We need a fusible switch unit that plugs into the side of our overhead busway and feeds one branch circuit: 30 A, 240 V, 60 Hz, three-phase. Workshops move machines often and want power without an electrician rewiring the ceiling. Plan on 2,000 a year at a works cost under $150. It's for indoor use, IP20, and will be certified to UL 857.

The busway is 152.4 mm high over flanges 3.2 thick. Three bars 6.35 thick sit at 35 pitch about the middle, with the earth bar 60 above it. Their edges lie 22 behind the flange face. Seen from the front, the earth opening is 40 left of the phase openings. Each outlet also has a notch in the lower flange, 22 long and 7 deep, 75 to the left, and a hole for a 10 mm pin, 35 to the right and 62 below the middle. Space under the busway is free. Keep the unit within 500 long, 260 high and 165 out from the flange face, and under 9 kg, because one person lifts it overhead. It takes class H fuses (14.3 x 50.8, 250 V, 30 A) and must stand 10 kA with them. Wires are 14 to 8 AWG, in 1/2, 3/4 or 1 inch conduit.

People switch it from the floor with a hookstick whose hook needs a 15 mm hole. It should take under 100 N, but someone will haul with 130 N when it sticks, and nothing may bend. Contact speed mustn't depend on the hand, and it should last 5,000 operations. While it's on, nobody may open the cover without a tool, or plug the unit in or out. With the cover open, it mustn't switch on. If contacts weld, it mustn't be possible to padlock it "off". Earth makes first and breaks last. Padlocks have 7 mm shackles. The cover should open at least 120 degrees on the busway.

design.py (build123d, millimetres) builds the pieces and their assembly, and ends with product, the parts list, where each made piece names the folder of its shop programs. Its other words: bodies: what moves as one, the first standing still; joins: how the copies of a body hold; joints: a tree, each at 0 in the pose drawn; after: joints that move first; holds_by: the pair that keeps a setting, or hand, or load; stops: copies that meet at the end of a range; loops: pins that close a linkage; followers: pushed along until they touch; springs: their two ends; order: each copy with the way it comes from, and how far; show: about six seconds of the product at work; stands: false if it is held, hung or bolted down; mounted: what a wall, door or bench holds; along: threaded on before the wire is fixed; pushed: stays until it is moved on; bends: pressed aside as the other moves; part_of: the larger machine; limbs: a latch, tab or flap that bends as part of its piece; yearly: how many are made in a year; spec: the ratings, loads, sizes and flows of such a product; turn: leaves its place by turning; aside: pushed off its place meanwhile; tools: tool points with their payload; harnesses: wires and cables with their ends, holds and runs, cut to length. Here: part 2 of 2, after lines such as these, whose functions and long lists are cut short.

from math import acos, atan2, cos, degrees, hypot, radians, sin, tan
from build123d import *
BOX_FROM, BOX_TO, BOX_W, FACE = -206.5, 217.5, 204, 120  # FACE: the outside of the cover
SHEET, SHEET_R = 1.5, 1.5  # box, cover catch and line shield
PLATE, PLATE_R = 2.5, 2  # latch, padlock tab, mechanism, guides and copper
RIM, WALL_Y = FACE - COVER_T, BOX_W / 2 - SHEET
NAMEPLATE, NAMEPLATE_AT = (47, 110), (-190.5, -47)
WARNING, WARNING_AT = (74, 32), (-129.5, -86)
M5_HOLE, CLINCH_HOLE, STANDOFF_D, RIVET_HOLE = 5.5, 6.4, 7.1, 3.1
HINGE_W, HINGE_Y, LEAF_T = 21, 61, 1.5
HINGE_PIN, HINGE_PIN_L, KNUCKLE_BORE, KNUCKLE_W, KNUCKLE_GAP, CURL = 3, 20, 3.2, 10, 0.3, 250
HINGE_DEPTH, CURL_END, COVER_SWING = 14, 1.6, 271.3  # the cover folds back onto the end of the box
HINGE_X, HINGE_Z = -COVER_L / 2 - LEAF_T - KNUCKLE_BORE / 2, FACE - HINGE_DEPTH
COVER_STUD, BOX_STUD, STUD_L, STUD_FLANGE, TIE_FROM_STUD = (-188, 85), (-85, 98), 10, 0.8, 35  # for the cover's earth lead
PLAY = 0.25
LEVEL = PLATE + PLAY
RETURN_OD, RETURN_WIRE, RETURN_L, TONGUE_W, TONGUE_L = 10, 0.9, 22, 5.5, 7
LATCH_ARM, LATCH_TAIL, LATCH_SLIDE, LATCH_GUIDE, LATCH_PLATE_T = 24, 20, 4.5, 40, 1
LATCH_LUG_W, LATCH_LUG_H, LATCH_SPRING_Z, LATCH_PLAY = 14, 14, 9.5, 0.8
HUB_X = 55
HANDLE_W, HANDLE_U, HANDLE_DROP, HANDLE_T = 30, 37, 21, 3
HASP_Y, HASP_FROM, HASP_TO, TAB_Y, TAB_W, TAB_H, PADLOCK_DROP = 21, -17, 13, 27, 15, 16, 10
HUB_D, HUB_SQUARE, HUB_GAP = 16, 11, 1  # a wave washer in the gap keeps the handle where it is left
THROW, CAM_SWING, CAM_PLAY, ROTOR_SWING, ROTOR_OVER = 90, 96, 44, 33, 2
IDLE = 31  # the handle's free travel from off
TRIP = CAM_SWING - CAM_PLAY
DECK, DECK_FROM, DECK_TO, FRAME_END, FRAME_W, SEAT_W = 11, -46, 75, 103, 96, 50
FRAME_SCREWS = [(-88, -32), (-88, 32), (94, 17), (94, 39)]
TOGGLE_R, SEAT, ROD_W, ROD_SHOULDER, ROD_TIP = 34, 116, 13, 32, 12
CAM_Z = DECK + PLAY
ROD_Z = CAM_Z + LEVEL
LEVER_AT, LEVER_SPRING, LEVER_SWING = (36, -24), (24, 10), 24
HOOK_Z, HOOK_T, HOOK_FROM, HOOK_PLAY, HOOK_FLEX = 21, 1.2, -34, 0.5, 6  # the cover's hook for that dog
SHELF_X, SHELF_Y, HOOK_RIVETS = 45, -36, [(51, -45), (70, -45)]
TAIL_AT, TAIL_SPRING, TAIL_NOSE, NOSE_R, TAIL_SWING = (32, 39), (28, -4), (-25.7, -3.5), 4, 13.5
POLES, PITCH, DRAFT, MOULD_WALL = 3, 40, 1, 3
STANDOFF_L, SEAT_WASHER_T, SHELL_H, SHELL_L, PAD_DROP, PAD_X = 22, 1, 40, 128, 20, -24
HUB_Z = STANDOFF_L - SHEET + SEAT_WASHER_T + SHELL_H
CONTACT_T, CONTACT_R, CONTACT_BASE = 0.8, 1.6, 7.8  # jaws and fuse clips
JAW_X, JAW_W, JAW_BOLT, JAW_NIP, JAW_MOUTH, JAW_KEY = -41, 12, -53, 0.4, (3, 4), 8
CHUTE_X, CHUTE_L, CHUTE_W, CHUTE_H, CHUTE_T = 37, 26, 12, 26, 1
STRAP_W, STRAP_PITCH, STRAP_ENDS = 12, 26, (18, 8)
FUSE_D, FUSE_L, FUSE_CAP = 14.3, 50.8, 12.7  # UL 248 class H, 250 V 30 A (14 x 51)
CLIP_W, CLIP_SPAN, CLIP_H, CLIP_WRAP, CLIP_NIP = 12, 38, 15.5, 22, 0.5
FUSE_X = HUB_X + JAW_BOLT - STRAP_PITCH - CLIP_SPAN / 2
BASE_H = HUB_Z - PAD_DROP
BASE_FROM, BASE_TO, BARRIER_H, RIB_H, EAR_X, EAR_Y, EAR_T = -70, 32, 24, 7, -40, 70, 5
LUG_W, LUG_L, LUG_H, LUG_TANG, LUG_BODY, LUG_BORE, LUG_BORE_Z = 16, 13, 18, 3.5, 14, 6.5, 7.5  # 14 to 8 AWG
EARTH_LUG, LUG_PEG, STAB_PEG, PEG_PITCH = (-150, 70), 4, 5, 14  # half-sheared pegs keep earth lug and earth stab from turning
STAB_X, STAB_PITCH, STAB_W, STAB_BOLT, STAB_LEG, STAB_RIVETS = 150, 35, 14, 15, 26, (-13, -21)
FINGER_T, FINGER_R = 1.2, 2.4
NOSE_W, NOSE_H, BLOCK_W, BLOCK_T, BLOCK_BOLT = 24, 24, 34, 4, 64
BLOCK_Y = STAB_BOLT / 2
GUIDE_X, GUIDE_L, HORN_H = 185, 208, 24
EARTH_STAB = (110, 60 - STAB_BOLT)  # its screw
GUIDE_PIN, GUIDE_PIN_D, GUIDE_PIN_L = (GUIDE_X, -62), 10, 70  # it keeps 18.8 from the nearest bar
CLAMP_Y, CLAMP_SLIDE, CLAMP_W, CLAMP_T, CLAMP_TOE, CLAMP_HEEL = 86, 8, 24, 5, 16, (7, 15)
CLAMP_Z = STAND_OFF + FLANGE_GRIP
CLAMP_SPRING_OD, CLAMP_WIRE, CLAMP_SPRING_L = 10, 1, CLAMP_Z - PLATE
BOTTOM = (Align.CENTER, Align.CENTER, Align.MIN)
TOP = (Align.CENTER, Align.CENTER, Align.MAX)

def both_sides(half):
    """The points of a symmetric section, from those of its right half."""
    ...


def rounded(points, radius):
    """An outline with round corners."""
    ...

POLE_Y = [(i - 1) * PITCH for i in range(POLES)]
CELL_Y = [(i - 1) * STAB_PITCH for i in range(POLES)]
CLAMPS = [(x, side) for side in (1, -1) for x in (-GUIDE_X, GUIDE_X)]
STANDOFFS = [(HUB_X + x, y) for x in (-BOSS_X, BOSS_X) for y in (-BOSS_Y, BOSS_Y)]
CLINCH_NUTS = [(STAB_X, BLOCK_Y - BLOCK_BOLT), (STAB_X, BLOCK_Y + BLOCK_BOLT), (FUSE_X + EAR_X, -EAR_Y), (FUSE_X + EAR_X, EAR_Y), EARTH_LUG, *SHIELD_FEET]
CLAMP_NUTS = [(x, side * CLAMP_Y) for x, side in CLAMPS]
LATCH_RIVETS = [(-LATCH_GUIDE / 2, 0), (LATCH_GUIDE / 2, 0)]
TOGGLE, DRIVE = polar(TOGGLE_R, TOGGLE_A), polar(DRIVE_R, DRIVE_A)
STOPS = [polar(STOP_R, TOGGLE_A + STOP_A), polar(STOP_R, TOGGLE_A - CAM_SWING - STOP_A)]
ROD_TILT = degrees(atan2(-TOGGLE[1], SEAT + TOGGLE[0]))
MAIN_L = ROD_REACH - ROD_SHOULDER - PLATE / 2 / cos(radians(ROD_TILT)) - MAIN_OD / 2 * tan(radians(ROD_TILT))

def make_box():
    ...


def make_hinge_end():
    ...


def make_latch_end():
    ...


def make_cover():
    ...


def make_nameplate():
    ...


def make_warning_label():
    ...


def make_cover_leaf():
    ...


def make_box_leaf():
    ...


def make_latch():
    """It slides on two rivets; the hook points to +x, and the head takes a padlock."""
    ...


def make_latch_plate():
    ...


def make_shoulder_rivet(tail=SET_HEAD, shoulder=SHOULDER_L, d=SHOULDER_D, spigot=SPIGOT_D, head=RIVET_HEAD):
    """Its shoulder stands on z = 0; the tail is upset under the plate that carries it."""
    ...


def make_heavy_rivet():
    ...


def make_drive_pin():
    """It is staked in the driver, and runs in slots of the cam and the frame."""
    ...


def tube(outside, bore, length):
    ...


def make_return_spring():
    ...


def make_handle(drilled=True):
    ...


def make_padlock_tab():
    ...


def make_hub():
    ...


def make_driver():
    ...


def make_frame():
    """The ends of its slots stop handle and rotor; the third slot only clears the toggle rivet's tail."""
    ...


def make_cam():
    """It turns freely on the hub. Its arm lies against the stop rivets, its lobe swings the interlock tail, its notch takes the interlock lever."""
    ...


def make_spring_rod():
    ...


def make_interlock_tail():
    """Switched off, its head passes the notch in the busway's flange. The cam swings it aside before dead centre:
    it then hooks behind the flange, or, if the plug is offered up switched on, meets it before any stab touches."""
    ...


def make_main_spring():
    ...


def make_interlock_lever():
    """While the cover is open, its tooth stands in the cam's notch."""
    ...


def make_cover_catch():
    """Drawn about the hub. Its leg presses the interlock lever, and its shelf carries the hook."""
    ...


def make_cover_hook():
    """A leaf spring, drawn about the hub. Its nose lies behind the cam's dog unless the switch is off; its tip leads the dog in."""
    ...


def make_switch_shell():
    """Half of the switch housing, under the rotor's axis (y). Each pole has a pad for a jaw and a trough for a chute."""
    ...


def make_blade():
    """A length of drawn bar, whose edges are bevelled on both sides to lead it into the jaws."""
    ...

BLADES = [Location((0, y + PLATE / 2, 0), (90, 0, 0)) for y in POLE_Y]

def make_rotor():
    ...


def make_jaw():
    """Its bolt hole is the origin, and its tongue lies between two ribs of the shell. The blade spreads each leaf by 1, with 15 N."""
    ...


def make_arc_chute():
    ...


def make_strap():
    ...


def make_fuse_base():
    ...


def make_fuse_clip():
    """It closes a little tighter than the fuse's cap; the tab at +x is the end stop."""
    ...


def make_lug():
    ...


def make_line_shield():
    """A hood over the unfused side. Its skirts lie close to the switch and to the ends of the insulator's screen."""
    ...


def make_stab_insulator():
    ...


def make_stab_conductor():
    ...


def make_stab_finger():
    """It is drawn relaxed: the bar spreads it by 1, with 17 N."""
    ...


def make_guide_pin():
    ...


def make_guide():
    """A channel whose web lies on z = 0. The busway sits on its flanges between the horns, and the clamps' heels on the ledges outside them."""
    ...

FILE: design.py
def make_clamp():
    """A strap with its toe toward -y. Once its screw is backed out, the spring lifts it clear of the flange and keeps it where it is slid."""
    ear, (neck, heel) = CLAMP_W / 2 + PLATE + 2.5, CLAMP_HEEL
    with BuildPart() as clamp:
        with BuildSketch():
            add(rounded(both_sides([(CLAMP_W / 2, -CLAMP_TOE), (CLAMP_W / 2, neck), (ear, neck), (ear, heel)]), 1.5))
            with Locations((0, -CLAMP_SLIDE / 2)):
                SlotOverall(CLAMP_SLIDE + 5, M5_HOLE, rotation=90, mode=Mode.SUBTRACT)
        extrude(amount=CLAMP_T)
    return clamp.part


def make_clamp_spring():
    return tube(CLAMP_SPRING_OD, CLAMP_SPRING_OD - 2 * CLAMP_WIRE, CLAMP_SPRING_L)


# ---- Bought parts
def pan_screw(d, length, head, height):
    with BuildPart() as screw:
        Cylinder(head / 2, height, align=BOTTOM)
        fillet(screw.edges().sort_by(Axis.Z)[-1], 0.55 * height)
        Cylinder(d / 2, length, align=TOP)
    return screw.part


def hex_bolt(d, length, flats, height):
    with BuildPart() as bolt:
        with BuildSketch():
            RegularPolygon(flats / 2, 6, major_radius=False)
        extrude(amount=height)
        Cylinder(d / 2, length, align=TOP)
    return bolt.part


def hex_nut(d, flats, height):
    with BuildPart() as nut:
        with BuildSketch():
            RegularPolygon(flats / 2, 6, major_radius=False)
            Circle(d / 2, mode=Mode.SUBTRACT)
        extrude(amount=height)
    return nut.part


def solid_rivet(grip):
    with BuildPart() as rivet:
        with Locations((0, 0, -grip / 2)):
            Cylinder(2.6, grip + 3.6)
        fillet(rivet.edges().filter_by(GeomType.CIRCLE), 1.7)
        add(Pos(Z=-grip) * tube(6, 3, grip), mode=Mode.SUBTRACT)
    return rivet.part


def make_clinch_nut():
    with BuildPart() as nut:
        Cylinder(8.7 / 2, 2, align=BOTTOM)
        Cylinder(CLINCH_HOLE / 2, 0.9, align=TOP)
        Hole(5 / 2)
    return nut.part


def make_earth_stud():
    with BuildPart() as stud:
        Cylinder(6.5 / 2, STUD_FLANGE, align=BOTTOM)
        Cylinder(5 / 2, STUD_L, align=BOTTOM)
    return stud.part


def make_tie_mount():
    with BuildPart() as mount:
        Box(19, 19, 1.5, align=BOTTOM)
        Box(8, 8, 4.5, align=BOTTOM)
        with Locations((0, 0, 1.5)):
            Box(8, 4, 1.6, align=BOTTOM, mode=Mode.SUBTRACT)
    return mount.part


def make_fuse():
    with BuildPart() as fuse:
        Cylinder(FUSE_D / 2 - 0.5, FUSE_L)
        with Locations(*[(0, 0, s * (FUSE_L - FUSE_CAP) / 2) for s in (1, -1)]):
            Cylinder(FUSE_D / 2, FUSE_CAP)
    return fuse.part


# ---- Places
FLIP = Rot(180, 0, 0)
UNIT = Location((0, FACE, BOX_W / 2 + HUB_GAP + HANDLE_DROP), (90, 0, 0))
BACK = UNIT * Pos(Z=-SHEET)
HINGE_END = UNIT * Plane((BOX_FROM, 0, 0), x_dir=(0, 1, 0), z_dir=(1, 0, 0)).location
LATCH_END = UNIT * Plane((BOX_TO, 0, 0), x_dir=(0, -1, 0), z_dir=(-1, 0, 0)).location
LATCH = LATCH_END * Pos(0, FACE - LATCH_ARM, SHEET + LATCH_PLATE_T)
LATCH_SPRING = LATCH * Pos(RETURN_L / 2, -LATCH_TAIL, PLAY + LATCH_SPRING_Z) * Rot(0, -90, 0)
HINGES = [UNIT * Pos(HINGE_X, y, HINGE_Z) for y in (-HINGE_Y, HINGE_Y)]
MECH = UNIT * Pos(HUB_X, -WALL_Y, HUB_Z) * Rot(-90, 0, 0)
HANDLE = MECH * Pos(Z=-SHEET - HUB_GAP)
HUB_WASHERS = [HANDLE * Pos(Z=-HANDLE_T) * FLIP, MECH * Pos(Z=ROD_Z + PLATE)]
ROD = MECH * Pos(*TOGGLE, ROD_Z) * Rot(Z=180 - ROD_TILT)
MAIN_SPRING = ROD * Pos(ROD_SHOULDER, 0, PLATE / 2) * Rot(0, 90, 180)
TAIL = MECH * Pos(*TAIL_AT, CAM_Z)
TAIL_SEAT = TAIL * Pos(*TAIL_SPRING, -PLAY / 2) * Rot(90, 0, 0)
LEVER = MECH * Pos(*LEVER_AT, CAM_Z)
LEVER_SEAT = LEVER * Pos(*LEVER_SPRING, -PLAY / 2) * Rot(-90, 0, 0)
SWITCH = UNIT * Pos(HUB_X, 0, HUB_Z)
ROTOR = SWITCH * Rot(Y=ROTOR_SWING)
SHELLS = [SWITCH, SWITCH * Rot(Y=180)]  # load side below, line side above
PADS = [shell * Pos(JAW_BOLT, y, -PAD_DROP) for shell in SHELLS for y in POLE_Y]
CHUTES = [shell * Pos(CHUTE_X, y, MOULD_WALL - SHELL_H) for shell in SHELLS for y in POLE_Y]
LINE_TERMINALS = [pad * Pos(X=-STRAP_PITCH) * FLIP for pad in PADS[POLES:]]
FUSES = [UNIT * Pos(FUSE_X, y, BASE_H + PLATE) for y in POLE_Y]
CLIPS = [fuse * Rot(Z=turn) * Pos(X=CLIP_SPAN / 2) for turn in (0, 180) for fuse in FUSES]
LUGS = [clip * Pos(X=STRAP_PITCH) for clip in CLIPS[POLES:]] + [UNIT * Pos(*EARTH_LUG) * Rot(Z=180)]
STABS = [UNIT * Pos(STAB_X, y, BLOCK_T) for y in CELL_Y] + [BACK * Pos(*EARTH_STAB, -PLATE) * Rot(Z=180) * Pos(Y=-STAB_BOLT)]
STAB_TERMINALS = [stab * Pos(0, STAB_BOLT, PLATE) for stab in STABS[:POLES]]
CLAMP_PLACES = [BACK * Pos(x, side * CLAMP_Y, -CLAMP_Z) * Rot(Z=90 + 90 * side) * FLIP for x, side in CLAMPS]
STUDS = [UNIT * Pos(*COVER_STUD, RIM) * FLIP, HINGE_END * Pos(*BOX_STUD, SHEET)]
TIE_MOUNTS = [STUDS[0] * Pos(Y=TIE_FROM_STUD), STUDS[1] * Rot(Z=-90) * Pos(Y=TIE_FROM_STUD)]

# Bolts: where the head bears, and the grip. Each nut has a spring washer.
WASHER_T, WIDE_WASHER_T = 1.2, 1.6
LONG_BOLTS = [
    *[(pad * Pos(Z=PLATE + CONTACT_T), CONTACT_T + PLATE + MOULD_WALL) for pad in PADS],
    *[(clip * Pos(Z=CONTACT_T), CONTACT_T + PLATE + MOULD_WALL) for clip in CLIPS],
    *[(lug * Pos(Z=LUG_TANG), LUG_TANG + PLATE + MOULD_WALL) for lug in LUGS[:POLES]],
    *[(terminal, PLATE + BLOCK_T) for terminal in STAB_TERMINALS],  # the leads' rings, 1 thick, lie under the heads and aren't counted
]
SHORT_BOLTS = [
    (STABS[POLES] * Pos(Y=STAB_BOLT) * FLIP, PLATE + SHEET),
    *[(MECH * Pos(*at, -SHEET) * FLIP, SHEET + PLATE) for at in FRAME_SCREWS],
]
NUT_SEATS = [at * Pos(Z=-grip) * FLIP for at, grip in LONG_BOLTS + SHORT_BOLTS] + [stud * Pos(Z=STUD_FLANGE) for stud in STUDS]

# Screws into tapped parts: where the spring washer under the head lies
SCREW_SEATS = [UNIT * Pos(*at, z) for at, z in zip([*CLINCH_NUTS, GUIDE_PIN], (BLOCK_T, BLOCK_T, EAR_T, EAR_T, LUG_TANG, SHEET, SHEET, 0))] + LINE_TERMINALS
SWITCH_SEATS = [UNIT * Pos(x, y, HUB_Z + SHELL_H) for x, y in STANDOFFS]
CLAMP_SEATS = [clamp * Pos(Z=CLAMP_T) for clamp in CLAMP_PLACES]

if __name__ == "__main__":
    rivet, spring, strap, jaw, finger = make_shoulder_rivet(), make_return_spring(), make_strap(), make_jaw(), make_stab_finger()
    shell, blade, chute, clip, fuse, lug = make_switch_shell(), make_blade(), make_arc_chute(), make_fuse_clip(), make_fuse(), make_lug()
    cover_leaf, box_leaf, guide, clamp, conductor = make_cover_leaf(), make_box_leaf(), make_guide(), make_clamp(), make_stab_conductor()
    bolt, screw = (pan_screw(5, length, 9.5, 3.7) for length in (16, 12))
    long_screw, hub_screw, clamp_screw = pan_screw(5, 90, 10, 3.8), pan_screw(6, 12, 10.5, 3.3), hex_bolt(5, 30, 8, 3.5)
    nut, clinch_nut, spring_washer, wide_washer = hex_nut(5, 8, 4.7), make_clinch_nut(), tube(11, 5.3, WASHER_T), tube(18, 6.4, WIDE_WASHER_T)
    assembly = Compound(children=[
        UNIT * make_box(),  # Box-1
        HINGE_END * make_hinge_end(),  # Hinge end-1
        LATCH_END * make_latch_end(),  # Latch end-1
        UNIT * Pos(Z=FACE) * make_cover(),  # Cover-1
        MECH * make_cover_catch(),  # Cover catch-1
        MECH * Pos(Z=HOOK_Z) * make_cover_hook(),  # Cover hook-1
        *[MECH * Pos(*at, HOOK_Z + HOOK_T) * solid_rivet(HOOK_T + SHEET) for at in HOOK_RIVETS],  # Hook rivet
        UNIT * Pos(*NAMEPLATE_AT, FACE) * make_nameplate(),  # Nameplate-1
        UNIT * Pos(*WARNING_AT, FACE) * make_warning_label(),  # Warning label-1
        *[hinge * cover_leaf for hinge in HINGES],  # Cover leaf
        *[hinge * box_leaf for hinge in HINGES],  # Box leaf
        *[hinge * Pos(Y=HINGE_PIN_L / 2) * Rot(90, 0, 0) * tube(HINGE_PIN, 1.8, HINGE_PIN_L) for hinge in HINGES],  # Hinge pin
        LATCH * Pos(Z=-LATCH_PLATE_T) * make_latch_plate(),  # Latch plate-1
        LATCH * Pos(Z=PLAY) * make_latch(),  # Latch-1
        *[LATCH * Pos(*at) * rivet for at in LATCH_RIVETS],  # Shoulder rivet
        *[MECH * Pos(*at, DECK) * rivet for at in (LEVER_AT, TAIL_AT)],  # Shoulder rivet
        *[MECH * Pos(*at, DECK) * make_heavy_rivet() for at in STOPS],  # Heavy rivet
        ROD * Pos(Z=-PLAY) * make_heavy_rivet(),  # Heavy rivet-3
        MECH * Pos(*DRIVE, ROD_Z) * FLIP * make_drive_pin(),  # Drive pin-1
        *[seat * spring for seat in (LATCH_SPRING, LEVER_SEAT, TAIL_SEAT)],  # Return spring
        MECH * Pos(0, -TAB_Y, -SHEET) * make_padlock_tab(),  # Padlock tab-1
        HANDLE * make_handle(),  # Handle-1
        HANDLE * make_hub(),  # Hub-1
        HANDLE * tube(22, HUB_D + 0.3, HUB_GAP),  # Wave washer-1
        *[at * wide_washer for at in HUB_WASHERS],  # Wide washer
        *[at * Pos(Z=WIDE_WASHER_T) * hub_screw for at in HUB_WASHERS],  # Hub screw
        MECH * Pos(Z=ROD_Z) * make_driver(),  # Driver-1
        MECH * make_frame(),  # Frame-1
        MECH * Pos(Z=CAM_Z) * make_cam(),  # Cam-1
        ROD * make_spring_rod(),  # Spring rod-1
        MAIN_SPRING * make_main_spring(),  # Main spring-1
        LEVER * make_interlock_lever(),  # Interlock lever-1
        TAIL * make_interlock_tail(),  # Interlock tail-1
        *[at * shell for at in SHELLS],  # Switch shell
        ROTOR * make_rotor(),  # Rotor-1
        *[ROTOR * at * blade for at in BLADES],  # Blade
        *[pad * strap for pad in PADS],  # Strap
        *[at * Pos(Z=-PLATE) * strap for at in LUGS[:POLES]],  # Strap
        *[pad * Pos(Z=PLATE) * jaw for pad in PADS],  # Jaw
        *[at * chute for at in CHUTES],  # Arc chute
        *[at * Pos(Z=CHUTE_T) * solid_rivet(CHUTE_T + MOULD_WALL) for at in CHUTES],  # Chute rivet
        UNIT * Pos(X=FUSE_X) * make_fuse_base(),  # Fuse base-1
        *[at * clip for at in CLIPS],  # Fuse clip
        *[at * Pos(Z=CLIP_H) * Rot(0, 90, 0) * fuse for at in FUSES],  # Fuse
        *[at * lug for at in LUGS],  # Lug
        *[at * Pos(LUG_BODY, 0, LUG_H + 2) * Cylinder(3, 12, align=TOP) for at in LUGS],  # Lug screw
        UNIT * Pos(Z=HUB_Z + SHELL_H) * make_line_shield(),  # Line shield-1
        UNIT * Pos(STAB_X, BLOCK_Y) * make_stab_insulator(),  # Stab insulator-1
        *[stab * conductor for stab in STABS],  # Stab conductor
        *[stab * Rot(Z=turn) * finger for stab in STABS for turn in (0, 180)],  # Stab finger
        *[stab * Pos(0, -PLATE / 2 - FINGER_T, z) * Rot(90, 0, 0) * solid_rivet(PLATE + 2 * FINGER_T) for stab in STABS for z in STAB_RIVETS],  # Stab rivet
        BACK * Pos(*GUIDE_PIN, -PLATE) * FLIP * make_guide_pin(),  # Guide pin-1
        *[BACK * Pos(X=x) * FLIP * guide for x in (-GUIDE_X, GUIDE_X)],  # Guide
        *[at * clamp for at in CLAMP_PLACES],  # Clamp
        *[at * FLIP * make_clamp_spring() for at in CLAMP_PLACES],  # Clamp spring
        *[BACK * Pos(*at) * tube(STANDOFF_D, 5, STANDOFF_L) for at in STANDOFFS],  # Standoff
        *[BACK * Pos(*at, STANDOFF_L) * tube(10, 5.3, SEAT_WASHER_T) for at in STANDOFFS],  # Seat washer
        *[BACK * Pos(*at) * FLIP * clinch_nut for at in CLINCH_NUTS],  # Clinch nut
        *[UNIT * Pos(*at) * clinch_nut for at in CLAMP_NUTS],  # Clinch nut
        *[at * Pos(Z=-PLATE) * FLIP * clinch_nut for at in LINE_TERMINALS],  # Clinch nut
        *[at * make_earth_stud() for at in STUDS],  # Earth stud
        *[at * make_tie_mount() for at in TIE_MOUNTS],  # Tie mount
        *[at * bolt for at, grip in LONG_BOLTS],  # Bolt
        *[at * screw for at, grip in SHORT_BOLTS],  # Screw
        *[seat * Pos(Z=WASHER_T) * screw for seat in SCREW_SEATS],  # Screw
        *[seat * Pos(Z=WASHER_T) * long_screw for seat in SWITCH_SEATS],  # Switch screw
        *[seat * Pos(Z=WASHER_T) * clamp_screw for seat in CLAMP_SEATS],  # Clamp screw
        *[seat * spring_washer for seat in NUT_SEATS + SCREW_SEATS + SWITCH_SEATS + CLAMP_SEATS],  # Spring washer
        *[seat * Pos(Z=WASHER_T) * nut for seat in NUT_SEATS],  # Nut
    ])


def copies(piece, *numbers):
    return [f"{piece}-{n}" for n in numbers]


def upto(piece, first, last):
    return copies(piece, *range(first, last + 1))


def point(place, x=0, y=0, z=0):
    return tuple((place * Pos(x, y, z)).position)


def made(name, material, finish, **more):
    return {name: {"folder": name.lower().replace(" ", "_"), "material": material, "finish": finish, **more}}


def put(what, way, travel):
    return {"put": [what] if isinstance(what, str) else what, "from": way, "travel": travel}


def nuts(first, last, way, travel=45):
    return [put(upto("Spring washer", first, last), way, travel), put(upto("Nut", first, last), way, travel)]


def bolted(first, last, head_side, travel=45):
    """Bolts go in from one side, their washers and nuts from the other."""
    bolts = upto("Bolt", 1, len(LONG_BOLTS)) + upto("Screw", 1, len(SHORT_BOLTS))
    return [put(bolts[first - 1:last], head_side, travel), *nuts(first, last, [-v for v in head_side], travel)]


FRONT, REAR, UP, DOWN, LEFT, RIGHT = [0, -1, 0], [0, 1, 0], [0, 0, 1], [0, 0, -1], [-1, 0, 0], [1, 0, 0]


def screwed(screws, washer, way=FRONT):
    """Screws go in on spring washers from this number on."""
    return [put(upto("Spring washer", washer, washer + len(screws) - 1), way, 130), put(screws, way, 160)]


GREY, YELLOW_ZINC, SILVER, TIN, RESIN = "#a9a9ab paint", "#a8935a zinc steel", "silver", "tin", "#8a3324 plastic"
S235, S355, DC01, COPPER, BRONZE = "mild steel S235", "structural steel S355", "steel DC01", "copper ETP", "phosphor bronze"
ROD_WAY = [-cos(radians(ROD_TILT)), sin(radians(ROD_TILT)), 0]


def shell_steps(n, inside, straps=None):
    """Chutes, straps and jaws go into shell n from its open side."""
    first, last = POLES * n - 2, POLES * n
    return [
        {"put": [f"Switch shell-{n}"]},
        *[put(upto(piece, first, last), inside, 50) for piece in ("Arc chute", "Chute rivet")],
        put(straps or upto("Strap", first, last), inside, 50), put(upto("Jaw", first, last), inside, 50),
        *bolted(first, last, inside),
    ]


def stab_steps(n):
    across = (UP, DOWN) if n <= POLES else (DOWN, UP)
    fingers = copies("Stab finger", 2 * n - 1, 2 * n)
    return {"group": f"stab {n}", "steps": [
        {"put": [f"Stab conductor-{n}"]}, put(fingers[0], across[0], 30), put(fingers[1], across[1], 30),
        put(copies("Stab rivet", 2 * n - 1, 2 * n), across[1], 20)]}


product = {
    "name": "Fusible busway plug-in switch, 30 A, 240 V, three poles",
    "yearly": 2000,
    "pieces": {
        **made("Box", DC01, GREY), **made("Hinge end", DC01, GREY), **made("Latch end", DC01, GREY),
        **made("Cover", DC01, GREY), **made("Cover catch", DC01, GREY), **made("Cover hook", "stainless spring steel 301", "stainless steel"), **made("Padlock tab", S235, GREY),
        **made("Cover leaf", S235, GREY), **made("Box leaf", S235, GREY), **made("Guide", S235, GREY),
        **made("Nameplate", "polyester film", "white plastic"), **made("Warning label", "polyester film", "#b02438 plastic"),
        **made("Latch", S235, YELLOW_ZINC), **made("Latch plate", DC01, YELLOW_ZINC),
        **made("Handle", S355, YELLOW_ZINC), **made("Driver", S355, YELLOW_ZINC),  # S355MC, the grade for tight bends
        **made("Hub", "free-cutting steel 11SMnPb30", YELLOW_ZINC), **made("Frame", S235, YELLOW_ZINC),
        **made("Cam", S355, YELLOW_ZINC),  # S355MC likewise
        **made("Spring rod", S235, YELLOW_ZINC), **made("Interlock lever", S235, YELLOW_ZINC), **made("Interlock tail", S235, YELLOW_ZINC),
        **made("Shoulder rivet", "cold-heading steel C10C", "zinc steel", set=True), **made("Drive pin", "cold-heading steel C10C", "zinc steel", set=True),
        **made("Main spring", "spring steel", "blackened steel"), **made("Return spring", "stainless steel 304", "stainless steel"),
        **made("Switch shell", "BMC", RESIN), **made("Rotor", "SMC", RESIN), **made("Stab insulator", "BMC", RESIN),
        **made("Fuse base", "bakelite", "black plastic"), **made("Line shield", "PC V0", "clear"),
        **made("Blade", COPPER, SILVER), **made("Strap", COPPER, TIN), **made("Stab conductor", COPPER, SILVER),
        **made("Jaw", BRONZE, SILVER, flexible=True), **made("Fuse clip", BRONZE, TIN, flexible=True), **made("Stab finger", BRONZE, SILVER),
        **made("Arc chute", DC01, "nickel"), **made("Lug", "aluminium 6101-T6", TIN),
        **made("Guide pin", "free-cutting steel 11SMnPb30", "zinc steel"), **made("Clamp", S235, YELLOW_ZINC), **made("Clamp spring", "stainless steel 304", "stainless steel"),
        **made("Heavy rivet", "cold-heading steel C10C", "zinc steel", set=True),
        "Fuse": {"bought": "cartridge fuse 14x51, class H, 250 V 30 A, 10 kA, 3 W", "finish": "brass", "material": "brass", "grams": 18},
        "Hinge pin": {"bought": "slotted spring pin ISO 8752, 3 x 20", "finish": "zinc steel", "material": "spring steel", "grams": 0.7},
        "Wave washer": {"bought": "wave spring washer 16.3x22x0.3, 2 high free, 40 N at 1", "finish": "steel", "material": "spring steel", "grams": 0.4},
        "Wide washer": {"bought": "washer ISO 7093, 6.4x18x1.6", "finish": "zinc steel", "material": "steel", "grams": 2.8},
        "Spring washer": {"bought": "conical spring washer DIN 6796, 5.3x11x1.2", "finish": "zinc steel", "material": "spring steel", "grams": 0.7},
        "Hub screw": {"bought": "ISO7380 M6x12"},  # with a locking patch
        "Chute rivet": {"bought": "RIVET 3x4"}, "Stab rivet": {"bought": "RIVET 3x4.9"}, "Hook rivet": {"bought": "RIVET 3x2.7"},
        "Lug screw": {"bought": "ISO4026 M6x12"},
        "Clamp screw": {"bought": "ISO4017 M5x30"},  # tightened to 1.5 N m
        "Standoff": {"bought": "STANDOFF M5x22"}, "Seat washer": {"bought": "ISO7089 M5"}, "Clinch nut": {"bought": "CLINCH M5"},
        "Switch screw": {"bought": "long pan head screw DIN 7985, 5 x 90", "finish": "zinc steel", "material": "steel", "grams": 13, "threads": [{"male": True, "d": 5, "pitch": 0.8, "from": [0, 0, 0], "to": [0, 0, -90]}]},
        "Earth stud": {"bought": "weld stud ISO 13918 PT, 5 x 10", "finish": "copper", "material": "steel", "grams": 1.4, "threads": [{"male": True, "d": 5, "pitch": 0.8, "from": [0, 0, STUD_FLANGE], "to": [0, 0, STUD_L]}]},
        "Tie mount": {"bought": "self-adhesive cable tie mount 19 x 19", "finish": "white plastic", "material": "PA6", "grams": 0.8},
        "Bolt": {"bought": "ISO7045 M5x16"}, "Screw": {"bought": "ISO7045 M5x12"}, "Nut": {"bought": "ISO4032 M5"},
    },
    "bodies": {
        "box": ["Box-1"],
        "cover": ["Cover-1", "Cover catch-1", "Cover hook-1", *upto("Hook rivet", 1, 2), "Nameplate-1", "Warning label-1", *upto("Cover leaf", 1, 2), "Earth stud-1", "Tie mount-1", "Spring washer-24", "Nut-24"],
        "latch": ["Latch-1"],
        "handle": ["Handle-1", "Hub-1", "Driver-1", "Drive pin-1", *upto("Hub screw", 1, 2), *upto("Wide washer", 1, 2)],
        "cam": ["Cam-1", "Heavy rivet-3"],
        "rod": ["Spring rod-1"],
        "tail": ["Interlock tail-1"],
        "rotor": ["Rotor-1", *upto("Blade", 1, 3)],
        "interlock": ["Interlock lever-1"],
        **{f"clamp {n}": [f"Clamp-{n}"] for n in range(1, 5)},
    },
    "joins": [
        *[[c, "Box-1", "weld"] for c in ("Hinge end-1", "Latch end-1", "Padlock tab-1", *upto("Guide", 1, 2))],  # spot welds
        *[[c, "Hinge end-1", "weld"] for c in upto("Box leaf", 1, 2)],  # spot welds
        *[[c, "Cover-1", "weld"] for c in ("Cover catch-1", *upto("Cover leaf", 1, 2))],  # spot welds; the narrow leaves take projection welds, drawn flat
        ["Earth stud-1", "Cover-1", "weld"], ["Earth stud-2", "Hinge end-1", "weld"],  # stud welds
        *[[c, "Cover-1", "glue"] for c in ("Nameplate-1", "Warning label-1", "Tie mount-1")], ["Tie mount-2", "Hinge end-1", "glue"],
        *[[f"Hinge pin-{n}", f"Box leaf-{n}", "press"] for n in (1, 2)],
        *[[c, "Box-1", "press"] for c in upto("Standoff", 1, 4) + upto("Clinch nut", 1, 11)],
        *[[f"Clinch nut-{11 + n}", f"Strap-{POLES + n}", "press"] for n in (1, 2, 3)],
        *[[f"Shoulder rivet-{n}", c, "stake"] for n, c in enumerate(["Latch end-1"] * 2 + ["Frame-1"] * 2, 1)], ["Drive pin-1", "Driver-1", "stake"],
        *[[f"Heavy rivet-{n}", c, "stake"] for n, c in enumerate(["Frame-1"] * 2 + ["Cam-1"], 1)],
        *[["Rotor-1", c, "overmould"] for c in upto("Blade", 1, 3)],
        *[[f"Fuse clip-{n + 1}", f"Fuse-{n % POLES + 1}", "clamp"] for n in range(2 * POLES)],
    ],
    "joints": [
        {"name": "handle", "type": "hinge", "on": "box", "moves": "handle", "at": point(MECH), "axis": DOWN, "range": [0, THROW], "holds_by": ["Wave washer-1", "Handle-1"]},
        {"name": "cam", "type": "hinge", "on": "box", "moves": "cam", "at": point(MECH, z=CAM_Z + PLATE / 2), "axis": DOWN, "range": [0, CAM_SWING]},
        {"name": "rod", "type": "hinge", "on": "cam", "moves": "rod", "at": point(ROD, z=PLATE / 2), "axis": UP},
        {"name": "tail", "type": "hinge", "on": "box", "moves": "tail", "at": point(TAIL, z=PLATE / 2), "axis": DOWN, "range": [0, TAIL_SWING]},
        {"name": "rotor", "type": "hinge", "on": "box", "moves": "rotor", "at": point(SWITCH), "axis": DOWN, "range": [-ROTOR_OVER, ROTOR_SWING + ROTOR_OVER]},
        {"name": "latch", "type": "slide", "on": "box", "moves": "latch", "at": point(LATCH, z=LEVEL / 2), "axis": UP, "range": [0, LATCH_SLIDE]},
        {"name": "cover", "type": "hinge", "on": "box", "moves": "cover", "at": point(HINGES[0]), "axis": DOWN, "range": [0, COVER_SWING], "after": {"latch": LATCH_SLIDE}, "holds_by": "hand"},
        {"name": "interlock", "type": "hinge", "on": "box", "moves": "interlock", "at": point(LEVER), "axis": DOWN, "range": [0, LEVER_SWING]},
        *[{"name": f"clamp {n}", "type": "slide", "on": "box", "moves": f"clamp {n}", "at": point(place, z=CLAMP_T / 2), "axis": [0, 0, side], "range": [0, CLAMP_SLIDE], "holds_by": [f"Clamp spring-{n}", f"Clamp-{n}"]}
          for n, (place, (x, side)) in enumerate(zip(CLAMP_PLACES, CLAMPS), 1)],
    ],
    "limbs": [{"name": "release", "of": "Cover hook-1", "box": [(-SHELF_X, -HUB_Z, -1), (SHELF_X, 0, HOOK_T + 1)], "at": point(MECH, SHELF_X, HOOK_RIVETS[0][1], HOOK_Z), "axis": REAR, "range": [0, HOOK_FLEX]}],
    "loops": [
        {"between": ["rod", "box"], "type": "slot", "at": point(MECH, -SEAT, 0, ROD_Z + PLATE / 2), "axis": UP, "along": ROD_WAY},
    ],
    "followers": [
        # Pin and slot push each other: the handle drives the cam up to dead centre, and past it the cam runs ahead
        {"joint": "handle", "between": ["Drive pin-1", "Cam-1"], "pushed": True},
        {"joint": "rotor", "between": ["Rotor-1", "Cam-1"], "pushed": True},
        {"joint": "tail", "between": ["Interlock tail-1", "Cam-1"], "toward": -1},
        {"joint": "interlock", "between": ["Interlock lever-1", "Cover catch-1"], "toward": 1},
    ],
    "stops": [
        *[{"joint": "handle", "at": at, "between": ["Drive pin-1", "Frame-1"]} for at in (0, THROW)],
        {"joint": "cam", "at": 0, "between": ["Cam-1", "Heavy rivet-1"]},
        {"joint": "cam", "at": CAM_SWING, "between": ["Cam-1", "Heavy rivet-2"]},
        *[{"joint": "rotor", "at": at, "between": ["Rotor-1", "Frame-1"]} for at in (-ROTOR_OVER, ROTOR_SWING + ROTOR_OVER)],
        *[{"joint": "latch", "at": at, "between": ["Latch-1", "Shoulder rivet-2"]} for at in (0, LATCH_SLIDE)],
        {"joint": "cover", "at": 0, "between": ["Cover-1", "Box-1"]},
        {"joint": "cover", "at": COVER_SWING, "between": ["Cover-1", "Box-1"]},  # the warning label lies between them
        *[{"joint": f"clamp {n}", "at": at, "between": [f"Clamp-{n}", f"Clamp screw-{n}"]} for n in range(1, 5) for at in (0, CLAMP_SLIDE)],
    ],
    "bends": [[f"Jaw-{n + 1}", f"Blade-{n % POLES + 1}"] for n in range(2 * POLES)],
    "springs": [
        {"copy": "Main spring-1", "from": ["rod", point(MAIN_SPRING)], "to": ["box", point(MAIN_SPRING, z=MAIN_L)]},
        {"copy": "Return spring-1", "from": ["latch", point(LATCH_SPRING)], "to": ["box", point(LATCH_SPRING, z=RETURN_L)]},
        {"copy": "Return spring-2", "from": ["interlock", point(LEVER_SEAT)], "to": ["box", point(LEVER_SEAT, z=RETURN_L)]},
        {"copy": "Return spring-3", "from": ["tail", point(TAIL_SEAT)], "to": ["box", point(TAIL_SEAT, z=RETURN_L)]},
    ],
    "order": [
        {"put": ["Box-1"]},
        put("Hinge end-1", LEFT, 30), put("Latch end-1", RIGHT, 30), put(upto("Guide", 1, 2), REAR, 20),
        put("Padlock tab-1", DOWN, 20), put(upto("Box leaf", 1, 2), LEFT, 20), put("Earth stud-2", RIGHT, 20),
        put(upto("Standoff", 1, 4) + upto("Clinch nut", 1, 7), REAR, 50), put(upto("Clinch nut", 8, 11), FRONT, 130),
        put("Latch plate-1", FRONT, 80), put("Latch-1", FRONT, 80), put(upto("Shoulder rivet", 1, 2), LEFT, 20), put("Return spring-1", LEFT, 20),
        {"group": "mechanism", "steps": [
            {"put": ["Frame-1"]},
            {"group": "toggle", "steps": [{"put": ["Cam-1"]}, put("Spring rod-1", UP, 20), put("Heavy rivet-3", UP, 20), put("Main spring-1", ROD_WAY, 90)]},
            {"put": ["@toggle"], "turn": {"at": point(MECH, -SEAT, 0, ROD_Z + PLATE / 2), "axis": [-ROD_WAY[1], ROD_WAY[0], 0], "angle": 3}, "path": [[-(ROD_TIP + 4) * v for v in ROD_WAY], [0, 0, 40]]},
            put("Driver-1", UP, 20), put("Drive pin-1", DOWN, 20),
            put(["Interlock lever-1", "Interlock tail-1"], UP, 20), put(upto("Shoulder rivet", 3, 4) + upto("Heavy rivet", 1, 2), UP, 20), put(upto("Return spring", 2, 3), UP, 20)]},
        put("@mechanism", FRONT, 190), put("Hub-1", DOWN, 30), *bolted(20, 23, DOWN, 15),  # the pin that cages the main spring is pulled once the hub is in
        put("Wave washer-1", DOWN, 20), put("Handle-1", DOWN, 30), put("Wide washer-1", DOWN, 30), put("Hub screw-1", DOWN, 30),
        put("Wide washer-2", UP, 20), put("Hub screw-2", UP, 20),
        {"group": "stab block", "steps": [
            {"put": ["Stab insulator-1"]},
            *[step for n in (1, 2, 3) for step in (stab_steps(n), put(f"@stab {n}", FRONT, 90))]]},
        put("@stab block", FRONT, 190), *screwed(upto("Screw", 6, 7), 26),
        stab_steps(4), put("@stab 4", REAR, 70), *bolted(19, 19, REAR),
        put("Guide pin-1", REAR, 70), *screwed(["Screw-13"], 33),
        {"group": "switch", "steps": [
            *shell_steps(1, FRONT),
            put("Fuse base-1", REAR, 70), put(upto("Strap", 7, 9), FRONT, 40), put(upto("Fuse clip", 1, 6), FRONT, 40), put(upto("Lug", 1, 3), FRONT, 40),
            *bolted(7, 15, FRONT), put(upto("Lug screw", 1, 3), FRONT, 20),
            {"group": "rotor", "steps": [{"put": upto("Blade", 1, 3)}, put("Rotor-1", FRONT, 40)]},
            put("@rotor", FRONT, 70),
            *[{"group": f"line strap {n}", "steps": [{"put": [f"Strap-{POLES + n}"]}, put(f"Clinch nut-{11 + n}", REAR, 10)]} for n in (1, 2, 3)],
            {"group": "line shell", "steps": shell_steps(2, REAR, [f"@line strap {n}" for n in (1, 2, 3)])},
            put("@line shell", FRONT, 60)]},
        put(upto("Seat washer", 1, 4), FRONT, 110),  # a dab of grease keeps them on the standoffs
        {"put": ["@switch"], "path": [[0, 0, 10], [0, -130, 0]]},
        *screwed(upto("Switch screw", 1, 4), 37), *screwed(upto("Screw", 8, 9), 28),
        *bolted(16, 18, FRONT, 130), *screwed(upto("Screw", 14, 16), 34),  # through the rings of the line leads
        put("Lug-4", FRONT, 130), *screwed(["Screw-10"], 30), put("Lug screw-4", FRONT, 130),
        put("Line shield-1", FRONT, 130), *screwed(upto("Screw", 11, 12), 31),
        put(upto("Clamp spring", 1, 4), REAR, 40), put(upto("Clamp", 1, 4), REAR, 40), *screwed(upto("Clamp screw", 1, 4), 41, REAR),
        # Both earth nuts go on last of all, over the rings of the lead, with the hung cover open
        put(upto("Fuse", 1, 3), FRONT, 80), put("Tie mount-2", RIGHT, 20), *nuts(25, 25, RIGHT, 20),
        {"group": "cover", "steps": [
            {"put": ["Cover-1"]}, put("Cover catch-1", REAR, 40), put(upto("Cover leaf", 1, 2), LEFT, 20), put("Earth stud-1", REAR, 20),
            put("Cover hook-1", UP, 20), put(upto("Hook rivet", 1, 2), UP, 20),
            put(["Nameplate-1", "Warning label-1"], FRONT, 10), put("Tie mount-1", REAR, 20), *nuts(24, 24, REAR, 20)]},
        {**put("@cover", FRONT, 60), "aside": {"Latch-1": [0, 0, LATCH_SLIDE]}}, put(upto("Hinge pin", 1, 2), UP, 30),
    ],
    "harnesses": [
        *[{"name": f"Line lead {n}", "after": "@switch",
           "ends": {"stab": {"on": f"Stab conductor-{n}", "by": "ring M5", "at": point(stab), "out": RIGHT, "row": FRONT},
                    "line": {"on": f"Strap-{POLES + n}", "by": "ring M5", "at": point(line), "out": RIGHT, "row": FRONT}},
           "runs": [["stab", 120, point(stab, 34, 0, 38), "line"]],
           "wires": [[f"L{n}", "stab.1", "line.1", f"AWG8 {colour} 600 V", 30]]}
          for n, (stab, line, colour) in enumerate(zip(STAB_TERMINALS, LINE_TERMINALS, ("black", "red", "blue")), 1)],
        {"name": "Cover earth",
         "ends": {"cover": {"on": "Earth stud-1", "by": "ring M5", "at": point(STUDS[0], z=STUD_FLANGE), "out": DOWN, "row": REAR},
                  "box": {"on": "Earth stud-2", "by": "ring M5", "at": point(STUDS[1], z=STUD_FLANGE), "out": UP, "row": RIGHT}},
         "holds": {f"tie {n}": {"tie": f"Tie mount-{n}", "at": point(mount, z=6.3), "along": DOWN} for n, mount in enumerate(TIE_MOUNTS, 1)},
         "runs": [["cover", 25, "tie 1", 150, "tie 2", 25, "box"]],
         "wires": [["PE", "cover.1", "box.1", "AWG14 green-yellow flex"]]},
    ],
    "spec": {
        "volts": 240, "amps": 30, "hz": 60, "ka": 10, "watts_lost": 15, "ip": 20, "grams": 7430,
        "mates": [["Fuse clip-1", "holder 14x51", point(FUSES[0], z=CLIP_H), RIGHT], ["Fuse-1", "fuse 14x51"], ["Stab finger-1", "busway conductor 6.35 thick"],
                  ["Guide-1", "busway housing 152.4 wide"], ["Hinge end-1", "conduit knockouts 3/4 and 1 inch"], ["Lug-1", "wire 14 to 8 AWG"]],
        "swap": {"pull": FRONT, "grip": "Box-1", "release": "clamp 1", "live": False, "tools": True},  # all four clamps free it
        "work": [{"drive": "cam", "by": "spring", "out": "rotor", "travel": ROTOR_SWING, "newtons": 2200}],  # N mm: the friction of six dry jaws
        "loads": [{"joint": "handle", "newtons": 130}],
    },

    "show": [
        {"move": {"handle": IDLE}, "seconds": 0.2}, {"move": {"handle": IDLE + TRIP, "cam": TRIP}, "seconds": 0.7},
        {"move": {"cam": CAM_SWING}, "seconds": 0.1}, {"move": {"handle": THROW}, "seconds": 0.3},
        {"move": {"handle": IDLE + TRIP}, "seconds": 0.3}, {"move": {"handle": IDLE, "cam": CAM_PLAY}, "seconds": 0.7},
        {"move": {"cam": 0}, "seconds": 0.1}, {"move": {"handle": 0}, "seconds": 0.3},
        {"move": {"latch": LATCH_SLIDE}, "seconds": 0.5}, {"move": {"cover": 120}, "seconds": 2}, {"move": {"cover": 0}, "seconds": 1.5}, {"move": {"latch": 0}, "seconds": 0.3},
    ],
    "stands": False,
    "mounted": upto("Guide", 1, 2),  # they bear on the flanges, and the four clamps hold them there
    "part_of": "plug-in busway",
}
